We need a remote-controlled floor grinder for flooring contractors who prepare and polish concrete slabs. Our dealers will sell and repair it, so wearing parts should be things any bearing or electrical shop stocks. Plan on 300 a year and a build cost under €9,000. It grinds 635 mm wide, wet or dry, and draws about 10 kW from a 230 V three-phase, 32 A site socket. It has to take the diamond shoes our dealers already sell: two 20 mm buttons 30 mm apart, two 6 mm pins 36 mm apart, at most 10 m/s at the edge. They must change by hand without tools, and two people must be able to do it without a hoist.

It has to fit through an 850 mm doorway and weigh no more than 360 kg without water. Slabs aren't flat: expect the floor to rise or fall 30 mm between the tools and the wheels. I want at least 25 litres of water on board and a connection for a 50 mm site vacuum. Everything sits in slurry and dust.

The operator steers it by radio from up to 80 m, at 25 m/min or better, but must also be able to run it standing at the machine, with emergency stops in both places. It should drive itself about 300 m unplugged, and roll by hand if the battery is dead. For that travel it takes our loose front wheel, which holds the tools off the floor. It plugs in with two 20 mm spigots, 458 mm apart, at a height of 250 mm when the tools are down. The handle has to fold for the van.

---

The 32 A socket sets the power. A standard 7.5 kW, 1,450 rpm flange motor takes 24 A through its inverter, the 24 V supply 4.8 A and the charger 0.4 A, so 29.2 A in all. The motor gives 49 N m. Everything else has to turn that into 635 mm of even grinding by a machine that nobody is holding.

**Two heads that must never touch**

One 635 mm disc would be the simplest head. But at the 4.9:1 reduction that keeps its edge under 10 m/s, its reaction is about 240 N m, and the wheels, 514 mm apart, would have to resist it with 470 N each in opposite directions. The machine would pull to one side and the operator would steer against it all day. Two counter-rotating heads cancel that torque.

I put the heads 304 mm apart, the diamonds of each sweeping a radius of 165.5 mm. The circles overlap by 27 mm, so no strip is left between them, and the width is 2 × (152 + 165.5) = 635 mm. The overlap means that the three-armed carriers must interleave. A toothed belt would be lighter, but a belt that skips lets the carriers drift out of step until their arms collide. So two equal gears, module 4 with 76 teeth, couple the shafts. They carry only 75 N m / 0.152 m = 490 N at the teeth, so 12 mm of face is enough: the roots bend at about 24 MPa, and the flanks press at about 245 MPa where induction-hardened C45 endures some 1,000. The narrow discs also stir little oil. A hole in each gear, in line with its keyway, times the arms.

Above them a 23-tooth pinion drives a 70-tooth wheel through an idler. At 3.04:1 the heads turn at 476 rpm and the outer edge of the diamonds runs at 8.3 m/s, under the shoes' 10 m/s. These three gears are case-hardened and their teeth are left unground, which saves cost.

I estimate that 190 kg will bear on the tools, still to be weighed. That is 930 N a head. The diamonds sit at a mean radius of 141 mm, where 75 N m gives 530 N, so the motor stays within its rating up to a friction coefficient of 0.57. The floor's push goes through a taper roller bearing at the foot of each shaft, with its cup under a shoulder. Half shims slide in above the bearing housing's flange, so its play can be set with the gearbox shut.

Weight is useful here, so case and cover are grey iron rather than aluminium. Sand casting suits 300 a year. It asks for draft, fillets and stock on the machined faces. The tub's inside is milled because the coupling gears clear it by only 3.5 mm.

Each carrier hangs on a nitrile rubber pad, held by three bolts to the shaft's flange and three to the carrier. The pad softens shocks, and the bushes meet their clearance holes after 5 mm at 52 mm radius, or 5.5 degrees. A 20 mm magnet holds each shoe and its two pins carry the drag, so shoes change by hand.

**Keeping the tools flat**

With the heads bolted rigidly to the frame, a 30 mm step at the wheels, 432 mm behind, would tilt them 4 degrees and lift one edge of a tool circle by 23 mm. So gearbox and motor form a deck that pivots across the frame on two 20 mm pins, between rubber buffers. It tilts 5 degrees where the wheels stand lower than the tools and 6 where they stand higher, because 5 would leave only 28 mm there once the shoes have worn by 10 mm. At 6 degrees the gear case would touch a straight apron, so the apron's foot is flared about 4 mm further out in front and 8 mm at the sides, and the motor's terminal box stays 11 mm from the hood behind it and 7 mm from the hood beside it. Spherical plain bearings accept the skew of a welded frame, and the holes in its arms are reamed in line after welding.

The frame is laser-cut S235: 8 mm side plates, with a 5 mm floor and a 5 mm bulkhead. Sheet needs no tooling at this volume. The water tank stands in front of the bulkhead and the electrics behind it. A rubber skirt ends 3 mm above the floor and is set higher as the shoes wear. It is 1.9 m of stock rubber strip, 100 × 4 mm, trimmed to 94 mm and notched for the three elbows, so dealers can cut a new one themselves.

**Moving, plugged in or not**

Two driven wheels steer by their difference in speed. A steered axle would add a mechanism and gain nothing, because the deck slides anyway. The remote sets that difference, and so does a knob on the handle's pod. Without the knob, an operator at the handle would have to push 320 kg round by the bar. The controller takes the middle tenth of the knob's turn as straight ahead. Each 260 mm wheel has a 24 V, 400 W motor and an 80:1 worm. Planetary gearing would waste less but would need a brake, while the worm holds the machine when it stops. At 37.5 rpm the speed is 30.6 m/min. Two times 60 N m at 130 mm radius gives 920 N. Grinding drag is far less: the shoes slide at 7.0 m/s and the machine moves at 0.5 m/s, so even with a friction of 0.4 less than 60 N points backwards.

Two 12 V, 12 Ah batteries hold 288 Wh. On the loose front wheel, rolling drag of 3 per cent is about 94 N, so 300 m takes roughly 16 Wh at half efficiency. A sprung pin couples each wheel to its drive. Pulled out 12 mm, it lets the wheel roll free.

**Tipping it back**

To reach the shoes, the machine tips back about its axle. That starts at 190 × 9.81 × 0.432 = 805 N m. With the handle in its second notch the bar is 1.4 m from the axle, so it takes about 580 N, or 290 N from each of two people. The same pull puts 320 N m on the handle's hinge. The lock pin takes it at 39 mm radius: 8.2 kN, or 37 MPa of shear in a 12 mm pin held at both ends. Across the 9 mm from the middle of the column's wall to the middle of the sector it bends at about 220 MPa, roughly half the yield of even annealed 42CrMo4. The pin is sprung into tapered notches, so it has no play there; its 0.1 mm in the column's slots lets the bar move about 1.5 mm.

**Covers, wiring and service**

Injection moulds for the big covers would not pay at 300 a year. Hood, apron and tank are rotationally moulded polyethylene, and the cheeks and fenders are vacuum-formed ABS. All but the tank are trimmed on a router. Only the small control pod on the handle is injection moulded.

The emergency stop on the hood, the pod's latching red button and the radio receiver's stop relays feed a two-channel safety relay. It drops the mains contactor, the inverter's safe-torque-off inputs and the wheel drivers' supply. The receiver's relays stay in the loop when the pod has command, because bridging them would leave a dead stop button on the remote. So the remote has to be on in that mode too. A filter fan keeps the cabinet under pressure against dust. The hood's leads plug into the cabinet roof, the door's leads cross its hinge in one loom, and the hoses to the deck are slack at both ends of its tilt.

The gearbox is built first, with all gears but the pinion meshed in the open and the cover lowered onto two dowels. The frame is welded, reamed and coated, then gets its wheels, electrics and tank. The deck is hoisted in and pinned. Shells, mast and handle go on last. Bearings, seals and switchgear are catalogue parts that a dealer can buy locally. The motor is a standard size, but its 230 V winding may have to be ordered.

**Against the brief**

- Width of 635 mm, shoe fit and edge speed: met, at 8.3 m/s.
- Supply: met at 230 V, 29.2 A of 32 A at rated load. At 10 per cent under voltage it would be 32.4 A, so the inverter needs a power limit for a weak supply, still to be set.
- Doorway: met. The skirt is 717 mm wide, and the hose cuff on the left brings the total to about 752 mm. That cuff also keeps the left side some 35 mm further from a wall.
- Mass: 320 kg by estimate, to be weighed.
- Uneven floor: met along the direction of travel. With new shoes the wheels may stand 37 mm lower than the tools or 45 mm higher. Shoes worn down by 10 mm leave 432 × sin 6° − 10 = 35 mm where they stand higher. The deck can't roll sideways, so a twisted slab loads the heads or wheels unevenly. That stays open: how much twist the rubber pads take up has to be worked out, and beyond it the wheels would need a rocking axle.
- Water: met, about 30 litres.
- Vacuum: missed. The cuff takes a 50 mm hose, but the elbow behind it has a 30 mm bore and passes only about 51 m³/h at 20 m/s, so dust capture is a weak spot and must be tested. That dust harms lungs, so port, elbow and hose need the area of a 50 mm bore, for 141 m³/h. In the case's low rim that means a flat port, and the hose's slot in the side plate must widen. The port's shape, its elbow and the thicker hose's way past the wheel and through the hood have to be worked out.
- Speed: met, 30.6 m/min.
- Radio: rated for 100 m, to be tested on site.
- Control at the machine: met. The handle's pod has run, stop, direction, speed and steering, and the remote's own stop works in that mode too. Every stop is to be tested.
- Emergency stops in both places: present on the remote and the hood. The pod's red button is flat, so it must get a mushroom head on yellow to count as one at the bar.
- 300 m unplugged: to be tested. Rolling by hand: met, for a push of about 94 N with both pins out. The front wheel's sockets (21.7 mm bore, 458 mm apart, 250 mm high): met.
- Tool change by two people: missed, for want of a prop. The shoes change by hand, and the pull on the bar is to be tested. The handle must be in its second notch. In the third and fourth the machine lands near its balance or short of it, there is no prop, and only the instructions prevent it. It needs one that holds the tipped frame in any notch, with its place, its lock and its load to be worked out. The model below has neither the prop nor the wider dust way, and can't be released without them.
- Folding handle: met, it swings down to level, which lowers the bar from 1.54 m to 0.97 m. It then reaches 0.55 m behind the hood.
- Stocked wearing parts: met for bearings, seals and the skirt, which is cut from stock strip. Missed for the rubber pads: they are our own, so dealers must order them from us, and we must ask the buyer whether they may stay ours. Missed for the wheels too, as they are ordered with a boss tapped for the pin. A bolt-on boss for a stock wheel has to be drawn.
- Slurry and dust: to be tested.
- €9,000: not costed; parts and labour must be priced before release. The unground gear teeth, laser-cut frame, low-tooling covers and catalogue drives serve it.

design.py (build123d, millimetres) builds the pieces and their assembly, and ends with product, the parts list, where each made piece names the folder of its shop programs. Its other words: bodies: what moves as one, the first standing still; joins: how the copies of a body hold; joints: a tree, each at 0 in the pose drawn; after: joints that move first; holds_by: the pair that keeps a setting, or hand, or load; stops: copies that meet at the end of a range; couples: gears, screws, belts and cables; followers: pushed along until they touch; rolls: how it runs on the floor; springs: their two ends; cables: drawn only; order: each copy with the way it comes from, and how far; show: about six seconds of the product at work; comes_out: pulls right out; slack: loose by nature, but captive; along: threaded on before the wire is fixed; pushed: stays until it is moved on; yearly: how many are made in a year; spec: the ratings, loads, sizes and flows of such a product; drives: what moves each axis. Part 1 of 5:

FILE: design.py
import functools
import math
from collections import namedtuple

from build123d import *

# Remote-controlled twin-head floor grinder. The origin is on the floor under the motor; the front is -y, the operator's left is +x.

UP, CUT = (Align.CENTER, Align.CENTER, Align.MIN), Mode.SUBTRACT
X, Y, Z = Vector(1, 0, 0), Vector(0, 1, 0), Vector(0, 0, 1)
SIDES = (1, -1)  # left, right
PITCH = {3: 0.5, 4: 0.7, 5: 0.8, 6: 1, 8: 1.25, 10: 1.5, 12: 1.75}
Bore = namedtuple("Bore", "kind d at along depth pitch")  # kind: drill, tap (both through), ream, blind (tapped) or flat (a flat floor)
Round = namedtuple("Round", "outside inside edge", defaults=((), 0.5))  # a turned piece: steps of (diameter, from z, to z) and its chamfer
Gear = namedtuple("Gear", "module teeth helix low high")


def sin(angle):
    return math.sin(math.radians(angle))


def cos(angle):
    return math.cos(math.radians(angle))


def polar(radius, angle, x=0, y=0):
    return (x + radius * cos(angle), y + radius * sin(angle))


def circle_of(count, diameter, start=0, x=0, y=0):
    return [polar(diameter / 2, start + 360 * k / count, x, y) for k in range(count)]


def corners(x, y, cx=0, cy=0):
    return [(cx + i * x, cy + j * y) for i in SIDES for j in SIDES]


def on(places, z):
    return [Vector(x, y, z) for x, y in places]


def bores(kind, d, points, depth, along=-Z, pitch=None):
    return [Bore(kind, d, Vector(p), Vector(along).normalized(), depth, pitch or PITCH.get(d)) for p in points]


def facing(point, way, x=None):
    """The place of a part whose z points along way."""
    way = Vector(way).normalized()
    return Location(Plane(origin=point, z_dir=way, x_dir=x or (Y if abs(way.X) > 0.9 else (X - way * way.X))))


def heads(holes, grip):
    """The places of the screws that go into these holes through a grip of that thickness."""
    return [facing(h.at - h.along * grip, -h.along) for h in holes]


def pitch_radius(gear):
    return gear.module * gear.teeth / cos(gear.helix) / 2


def twist(gear, height):
    """How many degrees a helical tooth turns over that height."""
    return math.degrees(height * math.tan(math.radians(gear.helix)) / pitch_radius(gear))

# ---------------------------------------------------------------- sizes
# Deck: an oblong with half-round ends about the two heads
WORKING_WIDTH = 635
HEAD_X = 152
HEADS = [(HEAD_X, 0), (-HEAD_X, 0)]
RIM_R, RIM_LOW, PARTING = 203, 44, 98
CASE_R, TUB_R = 172, 159.5
TUB_STOCK, TUB_LEDGE = 2.5, 114  # the tub's wall is milled down to a ledge, so the gears clear it by 3 mm however the casting strays
CEILING, TUB_FLOOR, CASE_TOP, COVER_TOP = 94, 104, 184, 196
BOSS_LOW, BOSS_HIGH, HOUSING_SEAT = 90, 110, 90
SKIRT_T, SKIRT_LOW, SKIRT_HIGH, SKIRT_RESET = 4, 3, 97, 10  # it is set higher as the tools wear
PORT_Z, DUST_X, WATER_X = 69, 140, 85  # each head has a water inlet
HOSE_R, HOSE_BORE = 20, 32  # suction hose DN 32, 40 over its ribs
Elbow = namedtuple("Elbow", "thread bore hose reach seat mouth")  # its socket takes the outside of the hose, from seat to mouth
DUST_ELBOW, WATER_ELBOW, ELBOW_COLLAR = Elbow(36, 30, 2 * HOSE_R, 26, 25, 45), Elbow(12, 6, 10, 16, 16, 32), 4
TEE_AT, TEE_SEAT = Vector(0, RIM_R + WATER_ELBOW.reach, PORT_Z), 9
COVER_BOLTS = [polar(166, a + turn, x) for (x, _), turn in zip(HEADS, (0, 180)) for a in (-90, -45, 0, 45, 90)] + corners(50, 166)
DOWELS = [polar(166, 22, HEAD_X), polar(166, 202, -HEAD_X)]
HOUSING_PCD, CAP_PCD, RETAINER_PCD = 108, 78, 106
CASE_COVER_HOLES = bores("blind", 6, on(COVER_BOLTS, CASE_TOP), 15)
CASE_DOWEL_HOLES = bores("ream", 6, on(DOWELS, CASE_TOP), 13)
CASE_HOUSING_HOLES = bores("blind", 6, on([p for x, y in HEADS for p in circle_of(4, HOUSING_PCD, 45, x, y)], BOSS_LOW), 13, Z)
CASE_PLUG_HOLES = bores("tap", 16, on([(-28, 124), (28, -124)], BOSS_LOW), BOSS_HIGH - BOSS_LOW, Z, 1.5)
CASE_PORT_HOLES = [h for elbow, x in ((DUST_ELBOW, DUST_X), (WATER_ELBOW, WATER_X), (WATER_ELBOW, -WATER_X)) for h in bores("tap", elbow.thread, [(x, RIM_R, PORT_Z)], 11, -Y, 1.5)]

# Gears: pinion, idler and driven gear above, two equal gears below; 3.04 to 1 in all, 476 rpm at the heads
# The upper three stay as they are hobbed and hardened, without grinding
# The lower two are lightly loaded, and narrow to stir little oil; only their teeth are hardened, by induction, so the discs stay cold and true
# All dip in 5.8 litres of gear oil ISO VG 100, which stands 4 mm up the pinion's teeth
PINION, IDLER, DRIVEN = Gear(3, 23, 15, 146, 176), Gear(3, 38, -15, 142, 180), Gear(3, 70, 15, 146, 176)
COUPLING = Gear(4, 76, 0, 120, 132)
BACKLASH, THINNING = 0.12, 0.18  # set on the hob; of each tooth, with the hob's marks
FIRST_MESH, SECOND_MESH = pitch_radius(PINION) + pitch_radius(IDLER), pitch_radius(IDLER) + pitch_radius(DRIVEN)
IDLER_ANGLE = math.degrees(math.acos((FIRST_MESH ** 2 + HEAD_X ** 2 - SECOND_MESH ** 2) / (2 * FIRST_MESH * HEAD_X)))
IDLER_AT = polar(FIRST_MESH, IDLER_ANGLE)
MESH_ANGLE = math.degrees(math.atan2(IDLER_AT[1], IDLER_AT[0] - HEAD_X))
GRIND = 0.1  # stock a side on hardened seats

# Output shafts and their bearings
TAPER_LOW, TAPER_W, CONE_W, UPPER_LOW, UPPER_W, INPUT_LOW, INPUT_W = 88, 18.25, 17, 192, 16, 190, 18  # 30207 to ISO 355: T and B
TAPER_HIGH, CONE_HIGH, UPPER_HIGH, INPUT_HIGH = TAPER_LOW + TAPER_W, TAPER_LOW + CONE_W, UPPER_LOW + UPPER_W, INPUT_LOW + 2 * INPUT_W
CAP_SEAT, FLANGE_LOW, FLANGE_HIGH, HUB_HIGH, HUB_D = 212, 46, 58, 76, 50
OUTPUT_SHAFT = Round([(30, 47, HUB_HIGH), (42, HUB_HIGH, TAPER_LOW), (35.01, TAPER_LOW, UPPER_LOW - 1), (30.01, UPPER_LOW - 1, UPPER_HIGH - 2), (27.7, UPPER_HIGH - 2, 209), (30, 209, 219)])
TAB_SLOT, TAB_T = (6, 5.7, 22, 215, 30), 1.25  # for the tab washer MB6
SHAFT_END_HOLE = bores("blind", 10, [(0, 0, 47)], 22, Z)
GEAR_HUB_D, SUPPORT_RING = 56, (35.1, 45, 2.5)  # the hubs keep 6.5 mm over their keyways; a support ring DIN 988 lifts the lower one clear of the taper bearing's cage
COUPLING_HUB = (CONE_HIGH + SUPPORT_RING[2], 138)
DRIVEN_HUB = (COUPLING_HUB[1], 180)
SHAFT_KEYS = [(8, 7, 25, 61.5, 30), (10, 8, 28, 123, 35), (10, 8, 40, 159, 35)]  # DIN 6885: width, height, length, centre, shaft
SHIM_T, CAP_PLAY = 0.5, 0.3  # two half shims slide in above each housing's flange, and set the taper bearing's play with the gearbox shut
HOUSING_D, HOUSING_LOW, HOUSING_FACE = 124, 78, BOSS_LOW - SHIM_T
HOUSING = Round([(HOUSING_D, HOUSING_LOW, HOUSING_FACE), (89.97, HOUSING_FACE, 95), (85.2, 95, 99), (89.97, 99, 112)], [(71.97, HOUSING_LOW, TAPER_HIGH), (62, TAPER_HIGH, 112)])  # 72 N7
HOUSING_BOLTS = circle_of(4, HOUSING_PCD, 45)
HOUSING_HOLES = bores("drill", 6.6, on(HOUSING_BOLTS, HOUSING_FACE), HOUSING_FACE - HOUSING_LOW)
SEAL_GUARD_T, V_RING_W = 1.5, 7  # a V-ring on the flange's hub runs on the guard, and keeps grit off the oil seal
SEAL_GUARD_Z = HOUSING_LOW - SEAL_GUARD_T
COUPLING_BLANK, DRIVEN_BLANK = (Round([(GEAR_HUB_D, low, gear.low), (2 * (pitch_radius(gear) + gear.module), gear.low, gear.high), (GEAR_HUB_D, gear.high, high)], [(35, low, high)])
                                for gear, (low, high) in ((COUPLING, COUPLING_HUB), (DRIVEN, DRIVEN_HUB)))
TIMING_HOLE = bores("drill", 8, [(135, 0, COUPLING.high)], COUPLING.high - COUPLING.low)  # in line with the keyway: the carriers interleave when both holes point to the left
SHORT_SPACER, LONG_SPACER = (Round([(40, top, UPPER_LOW)], [(35.2, top, UPPER_LOW)]) for _, top in (DRIVEN_HUB, COUPLING_HUB))
BEARING_CAP = Round([(61.9, UPPER_HIGH + CAP_PLAY, CAP_SEAT), (92, CAP_SEAT, 218), (60, 218, 225)], [(52, UPPER_HIGH + CAP_PLAY, 221)])
CAP_HOLES = bores("drill", 6.6, on(circle_of(3, CAP_PCD, 0), 218), 6)
PINION_BLANK = Round([(2 * (pitch_radius(PINION) + PINION.module), PINION.low, PINION.high), (62, PINION.high, INPUT_LOW), (55.01, INPUT_LOW, INPUT_HIGH), (52, INPUT_HIGH, INPUT_HIGH + 2.15), (55.01, INPUT_HIGH + 2.15, 242)],
                     [(46.97, PINION.low, 153), (38.03, 153, 242)])  # an end cover shuts its bore against the oil
RETAINER_T, SEAL_LOW = 8, 233
RETAINER_SEAT, RETAINER_PLAY = INPUT_HIGH + 3, 0.2  # its spigot centres the seal in the bearings' bore, and stays clear of their outer rings
RETAINER = Round([(89.97, INPUT_HIGH + RETAINER_PLAY, RETAINER_SEAT), (122, RETAINER_SEAT, RETAINER_SEAT + RETAINER_T), (84, RETAINER_SEAT + RETAINER_T, SEAL_LOW + 8)],
                 [(80, INPUT_HIGH + RETAINER_PLAY, 229), (64, 229, SEAL_LOW), (71.97, SEAL_LOW, SEAL_LOW + 8)])
RETAINER_HOLES = bores("drill", 6.6, on(circle_of(3, RETAINER_PCD, 0), RETAINER_SEAT + RETAINER_T), RETAINER_T)
IDLER_SEATS = (IDLER.low, IDLER.high - UPPER_W)  # two 6206: tight in the gear, which turns, and a sliding fit on the axle
IDLER_BLANK = Round([(2 * (pitch_radius(IDLER) + IDLER.module), IDLER.low, IDLER.high)], [(61.98, IDLER.low, IDLER.low + UPPER_W), (54, IDLER.low + UPPER_W, IDLER_SEATS[1]), (61.98, IDLER_SEATS[1], IDLER.high)])  # 62 N7
AXLE_FOOT, AXLE_CLIP = 116, IDLER.high + 0.1  # the axle is pressed into the case, and its upper end is carried by the cover
IDLER_AXLE = Round([(16.03, 103, AXLE_FOOT), (20, AXLE_FOOT, 134), (36, 134, IDLER.low), (29.99, IDLER.low, AXLE_CLIP), (28.6, AXLE_CLIP, AXLE_CLIP + 1.6), (29.99, AXLE_CLIP + 1.6, CASE_TOP), (19.97, CASE_TOP, 199)], edge=0.8)
CASE_AXLE_HOLE = bores("ream", 16, on([IDLER_AT], AXLE_FOOT), 14)

# Cover: the motor's face is IEC 132 B5 (spigot 230, four M12 on 265, shaft 38 x 80)
MOTOR_Z, MOTOR_TOP, COWL_R = 250, 646, 130
MOTOR_POSTS = circle_of(4, 265, 45)
PAD_Z, PIVOT_Z, DECK_TILT, NOSE_TILT = 206, 245, 5, 6  # the deck's nose may rise a degree further, for worn shoes
BLOCK_X, BLOCK_T, BLOCK_BOLT, BUFFER_Y, BUFFER_H = 224, 25, 34, 85, 10
PIVOT_SHIM = 3  # a pack of 0 to 6 mm on each side takes up what the welded arms stray
PLATE_X, PLATE_T = 254, 8
PLATE_OUT = PLATE_X + PLATE_T
BUFFERS = corners(PLATE_X + PLATE_T / 2, BUFFER_Y)
BREATHER_AT, DIP_AT, DECK_EARTH, ARM_EARTH = (-190, -100), (205, 118), (195, 62), (62, 258)
COVER_HOLES = bores("drill", 6.6, on(COVER_BOLTS, CASE_TOP), 12, Z) + bores("ream", 6, on(DOWELS[:1], CASE_TOP), 12, Z)
DOWEL_SLOT = (6.7, 6.05)  # the cover takes the second dowel in a slot that points at the first
COVER_AXLE_HOLE = bores("ream", 20, on([IDLER_AT], CASE_TOP + 1), 16, Z)
COVER_CAP_HOLES = bores("blind", 6, on([p for x, y in HEADS for p in circle_of(3, CAP_PCD, 0, x, y)], CAP_SEAT), 12)
COVER_RETAINER_HOLES = bores("blind", 6, on(circle_of(3, RETAINER_PCD, 0), RETAINER_SEAT), 14)
COVER_MOTOR_HOLES = bores("blind", 12, on(MOTOR_POSTS, MOTOR_Z), 25)
COVER_BLOCK_HOLES = bores("blind", 8, on(corners(BLOCK_X + BLOCK_T / 2, BLOCK_BOLT), PAD_Z), 12)
COVER_STUD_HOLES = bores("blind", 6, on(BUFFERS + [DECK_EARTH], PAD_Z), 12)
COVER_PLUG_HOLES = bores("tap", 12, on([BREATHER_AT, DIP_AT], PAD_Z), PAD_Z - CASE_TOP, -Z, 1.5)
# Each pin runs in a spherical plain bearing GE 20, which takes up to 9 degrees of skew between the two blocks
BLOCK_FOOT, BLOCK_HALF, BLOCK_HEAD, BLOCK_WAY = 15, 46, 25, 30
PIVOT_SEAT, PIVOT_BALL, PIVOT_OUTER_W, PIVOT_INNER_W = 34.98, 29, 12, 16  # 35 M7
BLOCK_HOLES = bores("drill", 9, [(s * BLOCK_BOLT, PAD_Z - PIVOT_Z, BLOCK_T / 2) for s in SIDES], BLOCK_FOOT, Y)
PIVOT_PIN = Round([(19.95, -34, 0), (54, 0, 6)])
PIVOT_BOLTS = [(19, 0), (-19, 0)]
PIVOT_PIN_HOLES = bores("drill", 6.6, on(PIVOT_BOLTS, 6), 6)

# Tool heads
PAD_D, PAD_T, PAD_PCD, CARRIER_LOW, CARRIER_T = 140, 16, 104, 18, 12
CARRIER_HIGH = CARRIER_LOW + CARRIER_T
BUSH_ROOM = 28  # the pad is of 90 Shore A and winds up 2 degrees at rated torque; its bushes are free for 5.5
FLANGE_BOLTS, CARRIER_BOLTS = circle_of(3, PAD_PCD, 60), circle_of(3, PAD_PCD, 0)
HEAD_FLANGE = Round([(PAD_D, FLANGE_LOW, FLANGE_HIGH), (HUB_D, FLANGE_HIGH, HUB_HIGH)], [(30.03, FLANGE_LOW, HUB_HIGH)])
FLANGE_HOLES = bores("tap", 8, on(FLANGE_BOLTS, FLANGE_HIGH), 12) + bores("drill", BUSH_ROOM, on(CARRIER_BOLTS, FLANGE_HIGH), 12)
PAD_BUSH = Round([(13, -PAD_T, 0), (18, 0, 2)], [(8.5, -PAD_T, 2)], 0.3)
SWEEP_R, BUTTON_D, BUTTON_PITCH, SHOE_Y, SHOE_PIN = WORKING_WIDTH / 2 - HEAD_X, 20, 30, 23, 18
SHOE_X = math.sqrt((SWEEP_R - BUTTON_D / 2) ** 2 - SHOE_Y ** 2) - BUTTON_PITCH / 2 - 2
SHOES = [Rot(0, 0, arm) * Pos(SHOE_X, s * SHOE_Y, CARRIER_LOW) for arm in (0, 120, 240) for s in SIDES]
CARRIER_HOLES = (bores("tap", 8, on(CARRIER_BOLTS, CARRIER_LOW), CARRIER_T, Z) + bores("flat", 20.1, [s.position for s in SHOES], 5, Z)
                 + bores("drill", 6.2, [(s * Pos(k * SHOE_PIN, 0)).position for s in SHOES for k in SIDES], CARRIER_T, Z))

# Frame and wheels
WHEEL_R, WHEEL_W, WHEEL_X, AXLE_Y, ARCH_R = 130, 70, 222, 432, 150
SHEET_T, BEND_R = 5, 6  # floor and bulkhead
FLOOR_Z, FLOOR_FRONT, BULKHEAD_Y, ROOF_Z, REAR_Y = 290, 250, 400, 790, 598
NOSE_BAR_Y, NOSE_BAR_T, ARM_TIP = -178.6, 4, -115
# Tools are changed with the handle in its second notch: the machine tips back over its balance (50 degrees) and lies on wheels and column (75), or on the grips (63 at the least)
BRACKET_X, FOOT_BAR, FOOT_TUBE = 192, (558, 190), (30, 3)
VENT_AT, VENT_SIZE, VENT_D = (470, 535), (140, 168), 114
HOOD_MOUNTS, APRON_MOUNTS = [(228, 575), (297, 618), (436, 757)], [(210, 152), (210, 182)]
STANDOFF = 13
FENDER_BOLTS = [polar(216, a, AXLE_Y, WHEEL_R) for a in (65, 110, 155)]
VENT_BOLTS = corners(62, 76, *VENT_AT)
GUARD_BOLTS = [(VENT_AT[0] + s * 52.5, VENT_AT[1] + s * 52.5) for s in SIDES]
SIDE_BOLT = (582, 348)  # on the right it carries the clip of the door's loom
SIDE_PLATE_HOLES = (bores("tap", 6, on(HOOD_MOUNTS + APRON_MOUNTS + [ARM_EARTH], PLATE_T), PLATE_T) + bores("tap", 5, on(FENDER_BOLTS + [SIDE_BOLT], PLATE_T), PLATE_T)
                    + bores("tap", 4, on(VENT_BOLTS + GUARD_BOLTS, PLATE_T), PLATE_T))
ARM_PIVOT_HOLES = bores("ream", 20, [(0, PIVOT_Z, PLATE_T)], PLATE_T) + bores("tap", 6, [(y, PIVOT_Z + z, PLATE_T) for y, z in PIVOT_BOLTS], PLATE_T)  # made in line after welding
REDUCER_BOLTS, REDUCER_HALF = circle_of(4, 85, 45), 46  # size 050 worm reducer
PLUNGER_R, PLUNGER_PULL = 62, 12
DRIVE_DISC = Round([(50, -21, -14), (150, -14, -2), (30, -2, 4)], [(25.03, -21, 4)])  # the keyway runs out through the nose
DISC_HOLES = bores("drill", 8.2, on(circle_of(6, 2 * PLUNGER_R), -2), 12)
WHEEL_KEY = (8, 7, 20, -9, 25)
WHEEL_SPACER = Round([(30, 16, 44)], [(25.2, 16, 44)])
BATTERY, BATTERY_Y, TRAY_Z, TRAY_T, TRAY_HALF = (151, 98, 95), 400, 150, 2, 76
POST_AT, POST_D, POST_H, BATTERY_LEAD, TERMINAL_FUSE_L, BATTERY_PAD = (65, 30), 10, 6, 7, 48, (60, 110, 50)
POST_THREAD, POST_BOLT = 5, 6
POST_HOLES = bores("flat", POST_THREAD, [(POST_AT[0], s * POST_AT[1], BATTERY[2] + POST_H) for s in SIDES], POST_BOLT + 2)
TRAY_HOLES = bores("tap", 4, on(corners(90, 70, 0, BATTERY_Y + 5), FLOOR_Z - SHEET_T), SHEET_T, Z)
# The door hangs on two lift-off hinges on the right, and six screws draw it onto its seal. Its flanges and screw holes leave room for what the welded frame strays
DOOR_T, DOOR_BOLT_X, DOOR_LOW, DOOR_HIGH, DOOR_FLANGE = 2, (-220, 0, 220), FLOOR_Z + 8, ROOF_Z - 8, 14
DOOR_HALF, DOOR_BOLT_HOLE, DOOR_WASHER_T = PLATE_OUT + 3.5, 9, 1.2
DOOR_SEAL_T, DOOR_Y = 6, REAR_Y + 4  # it squeezes its foam seal by a third
DOOR_AXIS, DOOR_HINGE_Z, DOOR_HINGE_D, DOOR_HINGE_HALF, DOOR_SWING = (-270, 581), (400, 700), 12, 30, 120
DOOR_FACE = DOOR_Y + DOOR_T
FLOOR_DOOR_HOLES = bores("tap", 5, [(x, REAR_Y, FLOOR_Z + 28) for x in DOOR_BOLT_X], SHEET_T, -Y)
ROOF_DOOR_HOLES = bores("tap", 5, [(x, REAR_Y, ROOF_Z - 33) for x in DOOR_BOLT_X], SHEET_T, -Y)
DOOR_SWITCHES = [(-130, 715), (-130, 660), (222, 640), (-130, 605), (222, 700)]  # key, mode, charging socket, reset, water
METER_AT, KEYPAD_AT, DOOR_EARTH = (-205, 590), (135, 690), (0, 560)
LOOM_D, CLIP_REACH, CLIP_T, DOOR_CLIP = 14, 16, 1.5, (-160, 562)  # all the door's leads cross its hinge in one loom
KEYPAD_HOLES = bores("drill", 4.5, [(KEYPAD_AT[0] + s * 42, DOOR_FACE, KEYPAD_AT[1]) for s in SIDES], DOOR_T, -Y)
# The filter fan keeps the cabinet under pressure; the air leaves through the mats of the door's outlet and the two side vents
Filter = namedtuple("Filter", "x z size opening")
FILTER_FAN, OUTLET_FILTER, MAT_T = Filter(-135, 440, 204, 177), Filter(-10, 665, 148, 125), 8
PANEL_DEPTH = 43  # of a 22 mm switch behind the face of its panel, with contacts and terminals

# Tank and cabinet
TANK, TANK_WALL, TANK_R, FILLER_Y, FILLER_TOP, OUTLET = (360, 180, 530), 4, 25, 322, 925, (-50, 280)
TANK_GAP, STRIP_Z, FITTING_H = 3, (415, 765), 16  # two foam strips keep the tank off the cabinet's screws
TANK_Y = BULKHEAD_Y - SHEET_T - TANK_GAP - TANK[1] / 2
VALVE_Z = FLOOR_Z - FITTING_H - 1.6
# The water is metered, from nothing to about 1.5 litres a minute, by a needle valve in the right side plate; it is drawn two of its five turns open
NEEDLE_AT, NEEDLE_THREAD, NEEDLE_PITCH, NEEDLE_SEAT, NEEDLE_RANGE = (215, 258), 16, 1, 4, (-720, 1080)
NEEDLE_INLET, NEEDLE_OUTLET = Vector(0, 0, -38), Vector(0, 14, -18)  # where the tubes' ends seat
FILLER_HOLE = bores("flat", 50, [(0, FILLER_Y, FILLER_TOP)], 6)
TANK_HOLES = bores("drill", 12, [(*OUTLET, FLOOR_Z)], 5, Z)
STRAP_Z, STRAP_W, STRAP_T, BEAD_DEPTH = 690, 23.5, 1.5, 6
TANK_BEADS = (460, STRAP_Z)  # the strap lies in the upper one
STRAP_FRONT = TANK_Y - TANK[1] / 2 + BEAD_DEPTH
STRAP_HOLES = bores("tap", 5, [(s * 195, BULKHEAD_Y - SHEET_T, STRAP_Z) for s in SIDES], SHEET_T, Y)
Device = namedtuple("Device", "x z width height depth")
INVERTER, SUPPLY, RECEIVER = Device(115, 605, 150, 240, 170), Device(-175, 490, 127, 250, 41), Device(-35, 540, 100, 80, 40)
DRIVERS = [Device(x, 396, 62, 100, 45) for x in (0, -70)]
BOARD, RAILS = Device(-35, 688, 120, 110, 1.6), [Device(x, z, 150, 35, 7.5) for x, z in ((-176, 672), (135, 385))]
BREAKER, EARTH_BLOCK, MAINS_CONTACTOR = (Device(x, RAILS[0].z, width, 84, depth) for x, width, depth in ((-209, 72, 70), (-166.5, 12, 55), (-133, 54, 85)))
WHEEL_CONTACTOR, SAFETY_RELAY, CHARGER = (Device(x, RAILS[1].z, width, 84, depth) for x, width, depth in ((90, 54, 85), (134, 22.5, 110), (180, 55, 100)))
ISOLATOR_AT, RAIL_BOLT, SWITCH_SHAFT, SWITCH_TONGUE, SWITCH_TURN, SWITCH_PEG = (BREAKER.x, BREAKER.z), 65, 6, 4, 90, 18
BOARD_BOLTS, BOARD_LIFT = corners(55, 50), 10
BOARD_PLUGS = {**{name: (-44 + 14 * k, -48) for k, name in enumerate(("Supply", "Lamps", "Valve", "Fan", "Safety contact", "Mains contact"))},
               **{name: (x, 48) for name, x in (("Inverter", -47), ("Door", -27), ("Receiver", -12), ("Pod", 1), ("Right driver", 23), ("Left driver", 38))}}  # the first pin of each
FUSE_BOX, FUSE_WAYS = Device(62, 535, 120, 70, 45), 8  # it stands on the floor, so its z is its y; its fused ways lie along the rear, its 0 V bar along the front
FEET = {d: [(x, s * (d.height / 2 + 8)) for x in ((-60, 60) if d is INVERTER else (0,)) for s in SIDES] for d in (INVERTER, SUPPLY, RECEIVER, *DRIVERS, FUSE_BOX)}
DEVICE_HOLES = bores("tap", 5, [(d.x + x, BULKHEAD_Y, d.z + z) for d in FEET if d is not FUSE_BOX for x, z in FEET[d]], SHEET_T, -Y)
FUSE_BOX_HOLES = bores("tap", 5, [(FUSE_BOX.x + x, FUSE_BOX.z + y, FLOOR_Z) for x, y in FEET[FUSE_BOX]], SHEET_T)
RAIL_HOLES = bores("tap", 5, [(rail.x + s * RAIL_BOLT, BULKHEAD_Y, rail.z) for rail in RAILS for s in SIDES], SHEET_T, -Y)
BOARD_HOLES = bores("tap", 3, [(BOARD.x + x, BULKHEAD_Y, BOARD.z + z) for x, z in BOARD_BOLTS], SHEET_T, -Y)
EARTH_HOLE = bores("tap", 6, [(-75, BULKHEAD_Y, 620)], SHEET_T, -Y)
GROMMET_HOLE, SMALL_HOLE = 25, 16  # each grommet seals on one cable
MOTOR_WAY, LOOM_WAY, WHEEL_WAYS, BATTERY_WAYS = (-222, 330), (-196, 310), [(150, 555), (-150, 555)], [(-15, 479), (42, 458)]
# What the hood carries plugs into sealed sockets in the cabinet's roof, and the handle's cable into one on the hood
Link = namedtuple("Link", "thread barrel cable")
MAINS_LINK, CONTROL_LINK, AERIAL_LINK, HANDLE_LINK = Link(32, 40, 14), Link(20, 23, 9), Link(12, 12, 3), Link(16, 16, 9)
LINK_FLANGE, LINK_BARREL, LINK_RING = 4, 20, 24
ROOF_SOCKETS = {MAINS_LINK: (-150, 520), CONTROL_LINK: (110, 490), AERIAL_LINK: (-90, 490)}
ROOF_SOCKET_HOLES = [h for link, at in ROOF_SOCKETS.items() for h in bores("tap", link.thread, on([at], ROOF_Z), SHEET_T, -Z, 1.5)]

# Handle, in the column's own frame: z runs up it from the hinge
HINGE, LEAN, HANDLE_STEP = (0, 572, 972), 6, 28
COLUMN = Pos(HINGE) * Rot(-LEAN, 0, 0)
COLUMN_W, COLUMN_D, COLUMN_WALL, COLUMN_CORNER, COLUMN_TOP, HEAD_TOP, SPIGOT = 100, 40, 4, 6, 536, 617, 30
COLUMN_LOW = math.sqrt((COLUMN_D / 2) ** 2 - (COLUMN_D / 2 - COLUMN_WALL) ** 2)
PEDESTAL_TOP, HINGE_PLATE, HINGE_T = 922, (168, 76), 10
HINGE_BOLTS = corners(73, 24)
SECTOR_X, SECTOR_T, SECTOR_R, LOCK_R, LOCK_LIFT = 52, 10, 44, 39, 12
LOCK_D, NOTCH_TAPER, NOTCH_SINK = 11.95, 5, 1  # the spring wedges the pin into a tapered notch, so the handle has no play there
# The stop rod sits in holes of the sectors. Column and lug meet it 4 degrees beyond the end notches, so weld and coat can't keep the pin from seating
STOP_REACH, STOP_ROD_D, STOP_LUG, OVERTRAVEL = 22, 12, (96, 15, 8), 4
HANDLE_RANGE = (-3 * HANDLE_STEP - OVERTRAVEL, OVERTRAVEL)
STOP_ROD = tuple(Vector(STOP_REACH, -(COLUMN_D + STOP_ROD_D) / 2).rotate(Axis.Z, -OVERTRAVEL))[:2]
LUG_ANGLE = math.degrees(math.atan2(STOP_ROD[1], STOP_ROD[0]) - math.asin((STOP_ROD_D + STOP_LUG[2]) / 2 / math.hypot(*STOP_ROD))) - OVERTRAVEL
LUG_WAY = Vector(0, cos(LUG_ANGLE), sin(LUG_ANGLE))
HINGE_BOSS = Round([(COLUMN_D, -50, 50)], [(20, -50, 50)])  # reamed for its bushes after welding
HINGE_AXLE = Round([(15.95, -SECTOR_X - SECTOR_T, SECTOR_X + SECTOR_T)])
AXLE_END_HOLES = [h for s in SIDES for h in bores("blind", 8, [(0, 0, s * (SECTOR_X + SECTOR_T))], 18, -s * Z)]
LOCK_PIN = Round([(LOCK_D, -72, 72)], edge=1)
LEVER_Z, SPRING_SEAT, PULL_BAR_T, GUIDE_Z = 395, 476, 12, LOCK_R + 30  # the guide pin keeps the latch in the middle of the column
RELEASE_LEVER = Round([(12, -15, -2.5), (9.4, -2.5, 0), (15, 0, 174)])
PULL_BAR_HALF = 12
PULL_BAR_HOLES = (bores("ream", 12, [(0, LOCK_R, PULL_BAR_T)], PULL_BAR_T) + bores("ream", 7.97, [(0, GUIDE_Z, PULL_BAR_T)], PULL_BAR_T)
                  + bores("tap", 12, [(0, LEVER_Z, PULL_BAR_T)], PULL_BAR_T) + bores("tap", 5, [(PULL_BAR_HALF, LOCK_R, PULL_BAR_T / 2)], PULL_BAR_HALF - 5, -X))  # the lock pin slides in, and a set screw holds it
BAR_Z, BAR_D, BAR_WALL, BAR_CORNER, BAR_BEND_R, BAR_BEND, BAR_LEG = 574, 28, 2, 198, 45, 80, 305
BAR_ENDS = [Vector(s * (BAR_CORNER + BAR_LEG * cos(BAR_BEND)), 0, BAR_Z - BAR_LEG * sin(BAR_BEND)) for s in SIDES]
BAR_WAYS = [Vector(-s * cos(BAR_BEND), 0, sin(BAR_BEND)) for s in SIDES]
CLAMP_BOLTS, CLAMP_GAP, HEAD_BOLT_Z = (549, 603), 0.5, 521
SPIGOT_SIZE = (COLUMN_W - 2 * COLUMN_WALL - 0.3, COLUMN_D - 2 * COLUMN_WALL - 0.3, 3)
HEAD_CLAMP_HOLES = bores("tap", 8, [(0, CLAMP_GAP, z) for z in CLAMP_BOLTS], 19.5, Y)
HEAD_SIDE_HOLES = [h for s in SIDES for h in bores("blind", 5, [(s * SPIGOT_SIZE[0] / 2, 0, HEAD_BOLT_Z)], 12, -s * X)]
HEAD_GUIDE_HOLE = bores("flat", 16.5, [(0, 0, COLUMN_TOP - SPIGOT)], 26, Z)
CLAMP_HOLES = bores("drill", 9, [(0, -CLAMP_GAP, z) for z in CLAMP_BOLTS], 19.5, -Y)
POD_LOW, POD_HIGH, POD_W, POD_LENGTH, POD_WALL, GASKET_T = 254, 498, 90, 197, 3, 3
POD_FACE = Plane(origin=(0, 492, 24), x_dir=X, z_dir=(0, sin(10), cos(10)))
POD_SWITCHES = [(0, -32), (-22, -91), (22, -91), (0, -156), (22, -128)]  # stop, run, direction, speed, steering
POD_HOLES = [h for (x, y), d in zip(POD_SWITCHES, (22, 22, 12, 22, 22)) for h in bores("drill", d + 0.5, [POD_FACE.from_local_coords((x, y))], 5, -POD_FACE.z_dir)]
POD_BOLTS = [(s * x, z) for s in SIDES for x, z in ((33, 480), (12, 282))]
POD_LUGS, POD_LUG, POD_SQUEEZE = [(s * POD_W / 2, z) for s in SIDES for z in (327, 450)], (3, 8), 0.5  # the lugs seat on the column, and limit the gasket's squeeze
SWITCH_WAYS = [tuple(POD_FACE.from_local_coords((*at, 7 - PANEL_DEPTH)))[:2] for at in POD_SWITCHES[:2]]  # stop and run button reach into the column
SWITCH_WAY_D = 25
COLUMN_GLAND_Z, COLUMN_PLUG_Z, COLUMN_SCREW_Z, POD_WAY = 218, 372, (160, 215), (-22, 318)
COLUMN_HOLES = (bores("tap", 16, [(-50, 0, COLUMN_GLAND_Z)], COLUMN_WALL, X, 1.5) + bores("drill", 24, [(50, 0, COLUMN_PLUG_Z)], COLUMN_WALL, -X) + bores("tap", 4, [(50, 0, z) for z in COLUMN_SCREW_Z], COLUMN_WALL, -X)
                + [h for s in SIDES for h in bores("drill", 5.5, [(s * 50, 0, HEAD_BOLT_Z)], COLUMN_WALL, -s * X)]
                + bores("drill", 4.5, [(x, 20, z) for x, z in POD_BOLTS], COLUMN_D, -Y) + bores("drill", 20, [(POD_WAY[0], -20, POD_WAY[1])], COLUMN_WALL, Y)
                + bores("drill", SWITCH_WAY_D, [(x, -20, z) for x, z in SWITCH_WAYS], COLUMN_WALL, Y) + bores("drill", 7, [(0, 20, LOCK_R)], COLUMN_WALL, -Y))

# Mast, plug, hose and the fittings on top
MAST_AT, SOCKET_TOP, MAST_Z, MAST_ARM, MAST_TURN, MAST_R = (238, 562), 1000, 1143, 175, -68, 40
MAST_WAY = Vector(cos(MAST_TURN), sin(MAST_TURN), 0)
MAST_END = Vector(*MAST_AT, MAST_Z) + MAST_WAY * MAST_ARM
MAST_TUBE = (20, 2)
SOCKET = (33.7, 6)  # thick-walled 1 inch pipe
SOCKET_HOLE = bores("tap", 6, [(SOCKET[0] / 2, 0, SOCKET_TOP - ROOF_Z - 22)], 7, -X)
PLUG_AT, PLUG_TURN, WING_SCREW = (314, 366, 862), 15, 30
GLAND_AT, HANDLE_SOCKET_AT, TOP_STOP_AT, ANTENNA_AT = (150, 495), (-190, 545), (-192, 474), (-203, 424)
ANTENNA_DIP = 0.8  # the hood falls away under it
HOSE_WAY = [(186, 228, 235), (212, 226, 330), (232, 225, 410), (270, 225, 462), (302, 229, 520), (304, 250, 590), (308, 277, 651), (321, 326, 713), (336, 384, 767)]
CUFF_WAY = Vector(0.25, 0.69, 0.68).normalized()
CUFF_R, CUFF_CLAMPS = 28.5, (68, 86)

# Lamps, name plate, cradle and remote
NOTCH_X, NOTCH_Y, NOTCH_LOW, NOTCH_HIGH, NOTCH_DRAFT, NOTCH_LIP = 156, -106, 324, 428, 6, 6
LAMP_X, LAMP_Y, LAMP_Z, LAMP_SIZE = 218, -158, 386, (114, 76, 44)
LAMP_FOOT_Y, LAMP_LEAD = -136, -36
LAMP_FOOT = Vector(LAMP_X, LAMP_FOOT_Y, NOTCH_LOW + (LAMP_FOOT_Y - NOTCH_Y) * math.tan(math.radians(NOTCH_DRAFT)))
LAMP_UP = Vector(0, -sin(NOTCH_DRAFT), cos(NOTCH_DRAFT))
# The round holes under the lamps lead into two sockets on the frame. They take the 20 mm spigots of a loose transport wheel, which holds the tools off the floor for travel
CASTOR_AT, CASTOR_HOLE = (229, 250), 25
CASTOR_PIPE, CASTOR_MOUTH, CASTOR_DEPTH, LUG_Y, LUG_HALF = (26.9, 2.6), -146, 90, -66, 22  # 3/4 inch pipe, welded through the nose bar and a lug on the arm
SOCKET_SLEEVE = Round([(CASTOR_HOLE - 0.2, 0, 40)], [(CASTOR_PIPE[0] - 2 * CASTOR_PIPE[1], 0, 40)], 0.3)
SLEEVE_END = CASTOR_MOUTH - 1
CHEEK_BOLT = (PLATE_X + PLATE_T / 2, 337)  # behind the lamp, into a horn on the arm
PEG_AT = (135, 480)
NOSE_Y, NAME_Z, NAME_SIZE = -184, 301, (212, 48)
NAME_BOLTS = corners(99, 17, 0, NAME_Z)
NOSE_BAR_HOLES = bores("tap", 4, [(x, NOSE_BAR_Y, z) for x, z in NAME_BOLTS], NOSE_BAR_T, Y)
CRADLE_Z, CRADLE_Y, CRADLE_T, RAIL_Z, RAIL_Y = 714, (20, 150), 2, 777, 8
RAIL_D, RAIL_BEND_R = 8, 14
CRADLE_BOLTS, CRADLE_NUT_X = [(105, 728), (138, 728)], (173.4, 173.2)
REMOTE = Pos(-10, 105, CRADLE_Z + CRADLE_T)
BELT_AT, BELT_D = (0, 352), 220
FENDER_X, FENDER_WALL, FENDER_R = 290, 2.5, 224

# Hood: rows of (height, y and x of the recess's corner, y and x of the ear's tip, half width, rear)
SHELL_WALL = 5
RECESS_HALF = 168
CRADLE_HALF = RECESS_HALF - 0.1
BODY_HALF = 280
HOOD_TOP = 926
EAR_WIDTH = 26
HOOD_ROWS = [*[(z, 195, RECESS_HALF, tip, RECESS_HALF + lean, BODY_HALF, 640) for z, tip, lean in ((335, -73, 0), (400, -72, 0), (480, -71, 0), (560, -70, 0), (640, -62, 0), (710, -36, 0), (770, 2, 4), (820, 52, 16))],
             (858, 210, 166, 112, 190, 274, 638), (884, 255, 168, 185, 200, 264, 634), (904, 312, 172, 268, 202, 252, 630), (919, 372, 176, 352, 200, 240, 624),
             (HOOD_TOP, 420, 172, 415, 194, 228, 618), (HOOD_TOP, 448, 135, 446, 155, 212, 604)]

# Apron: its plan at each height, from the front centre round the left side. Its foot is flared to clear the gear case when the deck's nose is up
APRON_TOP = 586
APRON_ROLL = 16
TAIL = [(BODY_HALF, 172), (BODY_HALF, 195), (BODY_HALF, 225), (BODY_HALF, 262), (210, 262), (0, 262)]
BAND = [(0, -190), (55, -190), (110, -190), (160, -191), (226, -180), (290, -138), (332, -75), (347, 0), (336, 70), (306, 132), *TAIL]
STEP = [(0, -184), (55, -184), (110, -184), (156, -184), (221, -168), (280, -128), (320, -70), (334, 0), (324, 68), (298, 130), *TAIL]
CHIN = [(0, -184), (55, -184), (110, -184), (145, -184), (185, -152), (225, -110), (258, -55), (278, 5), (284, 70), (282, 130), *TAIL]
NOSE = [(0, -184), (45, -182), (88, -167), (126, -141), (158, -112), (186, -82), (208, -52), (234, 0), (256, 70), (274, 130), *TAIL]
APRON_ROWS = [*[(z, [(x * flare, y * flare) for x, y in BAND[:-len(TAIL)]] + TAIL) for z, flare in ((120, 1.04), (150, 1.014), (185, 1.001), (208, 1))], (222, STEP), (244, STEP), (275, CHIN), (325, CHIN), (350, CHIN), (400, NOSE),
              *[(z, [(x * (1 - taper), y + (262 - y) * taper / 2) for x, y in NOSE]) for z, taper in ((460, 0.002), (520, 0.005), (APRON_TOP, 0.01))]]  # draft

# Cheeks: rows of (height, plan from the nose to the rear)
CHEEK_WALL = 3.5
CHEEK_TURN = 30
CHEEK_BASE, CHEEK_RIM, CHEEK_LIP = 110, 161, 2.5  # the lip is what stays of the flange
FOOT = [(40, -190), (100, -191), (162, -191), (226, -178), (288, -136), (329, -73), (344, 0), (337, 75), (318, 145), (272, 195)]
PEAK = [(200, 96), (236, 92), (256, 94), (270, 101), (280, 112), (286, 127), (289, 145), (288, 164), (280, 185), (254, 206)]
CHEEK_ROWS = [(185, FOOT), (255, FOOT), (320, FOOT),
              (385, [(40, -190), (100, -190), (162, -186), (227, -171), (288, -130), (329, -69), (345, 3), (339, 82), (320, 155), (272, 203)]),
              (450, [(55, -160), (115, -163), (172, -162), (230, -148), (287, -112), (326, -55), (343, 14), (339, 92), (322, 165), (272, 210)]),
              (510, [(95, -108), (152, -116), (198, -116), (243, -106), (288, -76), (323, -27), (339, 35), (337, 105), (322, 173), (272, 214)]),
              (570, [(150, -35), (200, -46), (234, -48), (265, -42), (294, -20), (318, 18), (332, 68), (332, 122), (319, 178), (272, 214)]),
              (620, [(190, 38), (236, 30), (262, 30), (283, 37), (299, 53), (312, 78), (320, 110), (320, 145), (311, 182), (268, 212)]),
              (656, PEAK)]
CHEEK_EDGE = [[(-121, 389), (-96, 422), (-71, 452), (-40, 481), (-9, 506), (32, 535), (83, 569), (124, 593), (167, 616), (223, 639), (264, 646), (297, 631), (315, 590), (319, 520), (312, 420), (303, 330), (294, 268), (268, 233), (215, 225),
               (130, 223), (60, 222), (0, 222), (-45, 224), (-68, 230), (-80, 244)], [(-80, 244), (-100, 315), (-121, 389)]]  # seen the way it leaves its tool

# Where the mouldings are trimmed
HOOD_LOW, APRON_LOW, BAND_TOP, APRON_END, TRIM_R = 350, 136, 232, 227, 10
HOOD_ARCH = [(195, 320), (195, 535), (300, 575), (392, 680), (492, ROOF_Z + 2), (670, ROOF_Z + 2)]  # y, z; behind the hose
APRON_WINDOW = [(250, 600), (215, 548), (184, 505), (137, 455), (120, 410), (135, 350), (141, 300), (170, 270), (198, BAND_TOP)]  # x, z; under the cheeks
APRON_MOUTH = [(0, -165), (50, -158), (95, -137), (128, -108), (150, -76)], [(192, -76), (214, -54), (250, -54)]
HINGE_WINDOW = (HINGE_PLATE[0] + 4, HINGE_PLATE[1] + 4)
HOOD_OPENINGS, OPENING_DEPTH = [(72, (0, FILLER_Y)), (38, MAST_AT)], 84
FITTINGS = list(zip((GLAND_AT, HANDLE_SOCKET_AT, TOP_STOP_AT, ANTENNA_AT), (25, HANDLE_LINK.thread, 22, 12)))  # place, thread
HOOD_HOLES = ([h for (x, y), d in FITTINGS for h in bores("drill", d + 0.5 * (d < 25), [(x, y, HOOD_TOP)], SHELL_WALL + 1)]
              + [h for s in SIDES for h in bores("drill", 7, [(s * BODY_HALF, y, z) for y, z in HOOD_MOUNTS], SHELL_WALL, -s * X)]
              + [h for s in SIDES for h in bores("drill", 5.5, [(s * RECESS_HALF, y, z) for y, z in CRADLE_BOLTS], SHELL_WALL + 3, s * X)]
              + [h for s in SIDES for h in bores("drill", 16, [(s * BODY_HALF, *PEG_AT)], 18, -s * X)])
APRON_HOLES = bores("drill", 4.5, [(x, NOSE_Y, z) for x, z in NAME_BOLTS], SHELL_WALL, Y) + [h for s in SIDES for h in bores("drill", 7, [(s * BODY_HALF, y, z) for y, z in APRON_MOUNTS], SHELL_WALL, -s * X)]
CHEEK_HOLES = (bores("drill", CASTOR_HOLE, [(CASTOR_AT[0], -180, CASTOR_AT[1])], 30, Y) + bores("drill", 7, [LAMP_FOOT, LAMP_FOOT + X * LAMP_LEAD], CHEEK_WALL + 1, -LAMP_UP)
               + bores("drill", 6, [(CHEEK_BOLT[0], NOTCH_Y, CHEEK_BOLT[1])], CHEEK_WALL, Y))
HORN_Y, HORN_TOP = NOTCH_Y + CHEEK_WALL, CHEEK_BOLT[1] + 9
HORN_HOLE = bores("blind", 4, [(HORN_Y, CHEEK_BOLT[1], PLATE_T / 2)], 9, X)

# ---------------------------------------------------------------- features that many pieces share


def post(d, z0, z1, places=((0, 0),), mode=Mode.ADD):
    with Locations(*on(places, z0)):
        Cylinder(d / 2, z1 - z0, align=UP, mode=mode)


def block(x0, x1, y0, y1, z0, z1, mode=Mode.ADD):
    with Locations(((x0 + x1) / 2, (y0 + y1) / 2, (z0 + z1) / 2)):
        Box(abs(x1 - x0), abs(y1 - y0), abs(z1 - z0), mode=mode)


def slab(width, length, radius, z0, z1, at=(0, 0), mode=Mode.ADD):
    extrude(rounded_rect(width, length, radius, (*at, z0)), z1 - z0, dir=Z, mode=mode)


def rounded_rect(width, length, radius, at=(0, 0, 0)):
    with BuildSketch() as sketch:
        RectangleRounded(width, length, radius)
    return Pos(at) * sketch.face()


def slot(length, width, plane, at):
    """An upright slot with round ends."""
    with BuildSketch() as sketch:
        SlotOverall(length, width, rotation=90)
    return plane.location * Pos(at) * sketch.face()


def outline(points, plane=Plane.XY):
    """A face inside these corners; a third number rounds its corner."""
    face = Face(Wire.make_polygon([p[:2] for p in points]))
    for x, y, radius in (p for p in points if len(p) > 2):
        face = face.fillet_2d(radius, [face.vertices().sort_by_distance((x, y, 0))[0]])
    return plane * face


def spun(points, mode=Mode.ADD):
    revolve(outline(points, Plane.XZ), Axis.Z, mode=mode)


def rod(d, a, b, mode=Mode.ADD):
    add(Solid.make_cylinder(d / 2, (Vector(b) - Vector(a)).length, Plane(origin=a, z_dir=Vector(b) - Vector(a))), mode=mode)


def hexagon(across, z0, z1, mode=Mode.ADD):
    extrude(outline(circle_of(6, across / cos(30)), Plane.XY.offset(z0)), z1 - z0, dir=Z, mode=mode)


def drill(holes):
    """Threads stand at their major diameter; a blind one runs on three pitches at the tap drill's size, to its point."""
    tools = []
    for h in holes:
        r, core = h.d / 2, (h.d - (h.pitch or 0)) / 2
        if h.kind == "blind":
            shape = [(0, -1), (r, -1), (r, h.depth), (core, h.depth), (core, h.depth + 3 * h.pitch), (0, h.depth + 3 * h.pitch + core / math.tan(math.radians(70)))]
            tools.append(facing(h.at, h.along) * Solid.revolve(outline(shape, Plane.XZ), 360, Axis.Z))
        else:
            tools.append(Solid.make_cylinder(r, h.depth + 0.5 + 0.5 * (h.kind != "flat"), Plane(origin=h.at - h.along * 0.5, z_dir=h.along)))
    add(tools, mode=CUT)


def contour(steps, edge, sign=1, open_ends=(True, True)):
    """Points (radius, z) up a run of steps, with a chamfer on each proud corner but those of grooves. sign is -1 in a bore."""
    points, around = [], [None, *steps, None]
    groove = lambda k: 0 < k < len(steps) - 1 and sign > 0 and steps[k][0] < min(steps[k - 1][0], steps[k + 1][0])
    for k, (d, z0, z1) in enumerate(steps):
        for z, way, other, free in ((z0, 1, around[k], open_ends[0]), (z1, -1, around[k + 2], open_ends[1])):
            proud = free if other is None else sign * (d - other[0]) > 3 * edge and not groove(k - way)
            points += [(d / 2 - sign * edge, z), (d / 2, z + way * edge)][::way] if proud else [(d / 2, z)]
    return points


def turn(piece):
    """Revolves a Round."""
    low, high = piece.outside[0][1], piece.outside[-1][2]
    inside = contour(piece.inside, piece.edge, -1, (piece.inside[0][1] == low, piece.inside[-1][2] == high)) if piece.inside else []
    if not inside or inside[0][1] > low:
        inside = [(0, low), (0, inside[0][1]), *inside] if inside else [(0, low)]
    if inside[-1][1] < high:
        inside += [(0, inside[-1][1])] * (inside[-1][0] > 0) + [(0, high)]
    spun(contour(piece.outside, piece.edge) + inside[::-1])


def turned_piece(piece, holes=()):
    with BuildPart() as part:
        turn(piece)
        if holes:
            drill(holes)
    return part.part

def key_top(key):
    """How far from the axis a hub's keyway reaches."""
    return key[4] / 2 + 3.3


def key_floor(key):
    return key[4] / 2 + 3 - key[1]


def keyway(key, piece):
    block(0, key_top(key), -key[0] / 2, key[0] / 2, piece.inside[0][1], piece.inside[-1][2], CUT)


def key_seat(key):
    return slot(key[2], key[0], Plane.YZ.offset(key_floor(key)), (0, key[3]))


def tooth_gaps(gear):
    """The involute outline of a gear at its lower face, a tooth on +x."""
    r, pressure = pitch_radius(gear), math.atan(math.tan(math.radians(20)) / cos(gear.helix))
    base, tip, root = r * math.cos(pressure), r + gear.module, r - 1.25 * gear.module
    involute = lambda radius: math.tan(a := math.acos(base / radius)) - a
    half = lambda radius: math.degrees(math.pi / 2 / gear.teeth - THINNING / 2 / r + involute(r) - involute(max(radius, base)))
    start = max(base, root + 0.3 * gear.module)
    flank = [(q, half(q)) for q in (start + (tip + 0.2 - start) * (k / 5) ** 1.4 for k in range(6))]
    foot = half(start) + math.degrees(0.3 * gear.module / r)
    edges = []
    for k in range(gear.teeth):
        a, step = 360 * k / gear.teeth, 360 / gear.teeth
        up, down = [polar(root, a - foot), *(polar(q, a - h) for q, h in flank)], [*(polar(q, a + h) for q, h in flank[::-1]), polar(root, a + foot)]
        rise, fall = Edge.make_spline(up[1:]), Edge.make_spline(down[:-1])
        edges += [Edge.make_tangent_arc(up[1], -(rise % 0), up[0]), rise, Edge.make_line(up[-1], down[0]), fall, Edge.make_tangent_arc(down[-2], fall % 1, down[-1]), Edge.make_line(down[-1], polar(root, a + step - foot))]
    return Pos(0, 0, gear.low) * Face(Wire(edges))


def hob(gear, blank):
    """Cuts the teeth into a blank whose hub lies inside their roots."""
    face, height = tooth_gaps(gear), gear.high - gear.low
    teeth = Solid.extrude_linear_with_rotation(face, (0, 0, gear.low), Z * height, twist(gear, height)) if gear.helix else Solid.extrude(face, Z * height)
    hub = Solid.make_cylinder(pitch_radius(gear) - 1.5 * gear.module, blank.outside[-1][2] - blank.outside[0][1] + 2, Plane.XY.offset(blank.outside[0][1] - 1))
    add(teeth.fuse(hub), mode=Mode.INTERSECT)


def folded(points, t, r, plane):
    """The section of a bent sheet: points run along the face that has the metal on its left."""
    points = [Vector(p) for p in points]
    ways = [(b - a).normalized() for a, b in zip(points, points[1:])]
    near, far = [tuple(points[0])[:2]], [tuple(points[0] + Z.cross(ways[0]) * t)[:2]]
    for p, a, b in zip(points[1:], ways, ways[1:]):
        left = a.cross(b).Z > 0
        near.append((p.X, p.Y, r + t * left))
        far.append((*tuple(p + (Z.cross(a) + Z.cross(b)) * (t / (1 + a.dot(b))))[:2], r + t * (not left)))
    return outline(near + [tuple(points[-1])[:2], tuple(points[-1] + Z.cross(ways[-1]) * t)[:2]] + far[::-1], plane)


def bent_path(points, radius):
    with BuildLine() as path:
        FilletPolyline(*points, radius=radius)
    return path.wire()


def tube_along(path, d, wall=0):
    start = Plane(origin=path @ 0, z_dir=path % 0)
    sweep(Face(Wire.make_circle(d / 2, start), [Wire.make_circle(d / 2 - wall, start)] if wall else []), path)

# ---------------------------------------------------------------- sculpted covers


def eased(points, closed, steps):
    """The smooth curve that a polygon guides (a cubic B-spline): its points and its directions."""
    ring = [points[-1], *points, *points[:2]] if closed else [points[0] * 2 - points[1], *points, points[-1] * 2 - points[-2]]
    spots = [(i, k / steps) for i in range(len(ring) - 3) for k in range(steps)] + ([] if closed else [(len(ring) - 4, 1)])
    blend = lambda i, weights: sum((p * w for p, w in zip(ring[i:i + 4], weights)), Vector())
    return ([blend(i, [(1 - t) ** 3 / 6, (3 * t ** 3 - 6 * t * t + 4) / 6, (3 * t * (1 + t - t * t) + 1) / 6, t ** 3 / 6]) for i, t in spots],
            [blend(i, [-(1 - t) ** 2, 3 * t * t - 4 * t, 1 + 2 * t - 3 * t * t, t * t]) for i, t in spots])


def smooth_rows(net, wall, closed, steps):
    """Points on the smooth surface that a net of level rows guides, each row anticlockwise from above. With wall: that far inside it."""
    rows = [eased(row, closed, steps) for row in net]
    columns = [(*eased(list(points), False, steps), eased(list(ways), False, steps)[0]) for points, ways in zip(zip(*(r[0] for r in rows)), zip(*(r[1] for r in rows)))]
    grid = [[place[k] - along[k].cross(up[k]).normalized() * wall for place, up, along in columns] for k in range(len(columns[0][0]))]
    for k in (0, -1):
        grid[k] = [Vector(p.X, p.Y, grid[k][len(columns) // 2].Z) for p in grid[k]]
    return grid


def skin(net, wall=0.0):
    """A solid lofted through open rows; its back is flat."""
    grid = smooth_rows(net, wall, False, 2)
    return Solid.make_loft([Wire([Edge.make_spline(row, parameters=list(range(len(row)))), Edge.make_line(row[-1], row[0])]) for row in grid])


def patched_skin(net, wall=0.0):
    """A solid from closed rows, in one bicubic patch for each cell of the net."""
    poles = lambda a, b, c, d: [a, (b * 18 - a * 5 - c * 9 + d * 2) / 6, (c * 18 - d * 5 - b * 9 + a * 2) / 6, d]
    spans = [[poles(*(row + row[:1])[k:k + 4]) for k in range(0, len(row), 3)] for row in smooth_rows(net, wall, True, 3)]
    patches = [Face.make_bezier_surface([poles(*line) for line in zip(*cell)]) for k in range(0, len(spans) - 1, 3) for cell in zip(*spans[k:k + 4])]
    ends = [Face(Wire([Edge.make_bezier(*span) for span in spans[k]])) for k in (0, -1)]
    return Solid(Shell(patches + ends)).fix()


def both_sides(half, z):
    """A whole row from its left half, which runs from the front centre to the rear centre."""
    return [Vector(-x, y, z) for x, y in half[:0:-1]] + [Vector(x, y, z) for x, y in half[:-1]]


@functools.cache
def hood_body(wall=0.0):
    net = []
    for z, back, root, tip, crest, side, rear in HOOD_ROWS:
        flank = [(root + (crest - root) * lean, back + (tip - back) * share) for share, lean in ((0, 0), (min(0.4, 52 / (back - tip)), 0), (0.7, 0.5), (0.85, 0.65), (1, 1))]
        flare = lambda share: crest + EAR_WIDTH + (side - crest - EAR_WIDTH) * share
        run = min(1, (rear - tip) / 480)
        net.append(both_sides([(0, back), (60, back), (root - 40, back), *flank, (flare(0), tip - 2), (flare(0.3), tip + 30 * run),
                               (flare(0.75), tip + 100 * run), (side, tip + 195 * run), (side, tip + 250 * run), (side, rear - 170 * run), (side, rear - 110 * run), (side - 30, rear - 25 * run), (side - 105, rear), (60, rear), (0, rear)], z))
    return patched_skin(net, wall)


@functools.cache
def apron_body(wall=0.0):
    with BuildPart() as body:
        add(patched_skin([both_sides(plan, min(z, APRON_TOP - wall)) for z, plan in APRON_ROWS], wall))
        fillet(body.faces().sort_by(Axis.Z)[-1].edges(), APRON_ROLL - wall)
    return body.part


def cheek_frame(x, y, z=0):
    """A place on the machine in the left cheek's own frame, whose x is the way it leaves its tool."""
    return Vector(x, y, z).rotate(Axis.Z, CHEEK_TURN)


@functools.cache
def cheek_body(wall=0.0):
    net = []
    for z, plan in CHEEK_ROWS:
        row = [cheek_frame(x, y, z) for x, y in plan]
        net.append([Vector(CHEEK_BASE - 30, row[0].Y - 20, z), *row, Vector(CHEEK_BASE - 30, row[-1].Y + 20, z)])
    return skin(net, wall)


def trim_face(points, plane):
    """The scrap beside a router's path; its corners are rounded for the cutter."""
    return outline([points[0], *((*p, TRIM_R) for p in points[1:-3]), *points[-3:]], plane)


def hood_arch():
    return trim_face(HOOD_ARCH + [(670, 300), (195, 300)], Plane.YZ)


def make_hood():
    with BuildPart() as hood:
        add(hood_body())
        add(hood_body(SHELL_WALL), mode=CUT)
        block(-300, 300, -100, 700, 300, HOOD_LOW, CUT)
        add(Solid.extrude(Pos(-300, 0) * hood_arch(), X * 600) - Solid.make_box(400, 100, 600, Plane((-200, 115, 280))), mode=CUT)
        slab(*HINGE_WINDOW, TRIM_R, 890, 940, HINGE[:2], CUT)
        for d, at in HOOD_OPENINGS:
            post(d, HOOD_TOP - OPENING_DEPTH, 940, [at], CUT)
        drill(HOOD_HOLES)
    return hood.part


def apron_window():
    return trim_face(APRON_WINDOW + [(400, BAND_TOP), (400, 620), (250, 620)], Plane.XZ.offset(200))


def apron_mouth():
    arc, ear = APRON_MOUTH
    half = [(*p, 160) for p in arc[1:-1]] + [(*arc[-1], TRIM_R), (*ear[0], TRIM_R), (*ear[1], TRIM_R), ear[2], (320, 0), (320, 300)]
    return outline([(-p[0], *p[1:]) for p in half[::-1]] + [(*arc[0], 160)] + half, Plane.XY.offset(500))


def make_apron():
    window = Solid.extrude(apron_window(), Y * 500)
    with BuildPart() as apron:
        add(apron_body())
        add(apron_body(SHELL_WALL), mode=CUT)
        block(-360, 360, -200, 300, 100, APRON_LOW, CUT)
        block(-360, 360, APRON_END, 300, 100, 600, CUT)
        add([window, window.mirror(Plane.YZ)], mode=CUT)
        extrude(apron_mouth(), 100, dir=Z, mode=CUT)
        add(apron.solids().sort_by(Axis.Y)[0], mode=Mode.REPLACE)
        drill(APRON_HOLES)
    return apron.part


def lamp_notch(wall):
    """The pocket for a lamp, larger by wall. Roof and floor lean apart for draft."""
    slope, grow = math.tan(math.radians(NOTCH_DRAFT)), wall / cos(NOTCH_DRAFT)
    with BuildPart() as notch:
        extrude(outline([(NOTCH_X - wall, -260), (420, -260), (420, NOTCH_Y - 146 * math.tan(math.radians(24)) + wall / cos(24)), (274 + wall * math.tan(math.radians(12)), NOTCH_Y + wall), (NOTCH_X - wall, NOTCH_Y + wall)], Plane.XY.offset(280)), 200, dir=Z)
        extrude(outline([(-270, NOTCH_LOW - 164 * slope - grow), (-90, NOTCH_LOW + 16 * slope - grow), (-90, NOTCH_HIGH - 16 * slope + grow), (-270, NOTCH_HIGH + 164 * slope + grow)], Plane.YZ.offset(100)), 350, dir=X, mode=Mode.INTERSECT)
        fillet([e for e in notch.edges() if e.center().Y > -250 and e.center().X < 410], 4 + wall)
    return Rot(0, 0, CHEEK_TURN) * notch.part
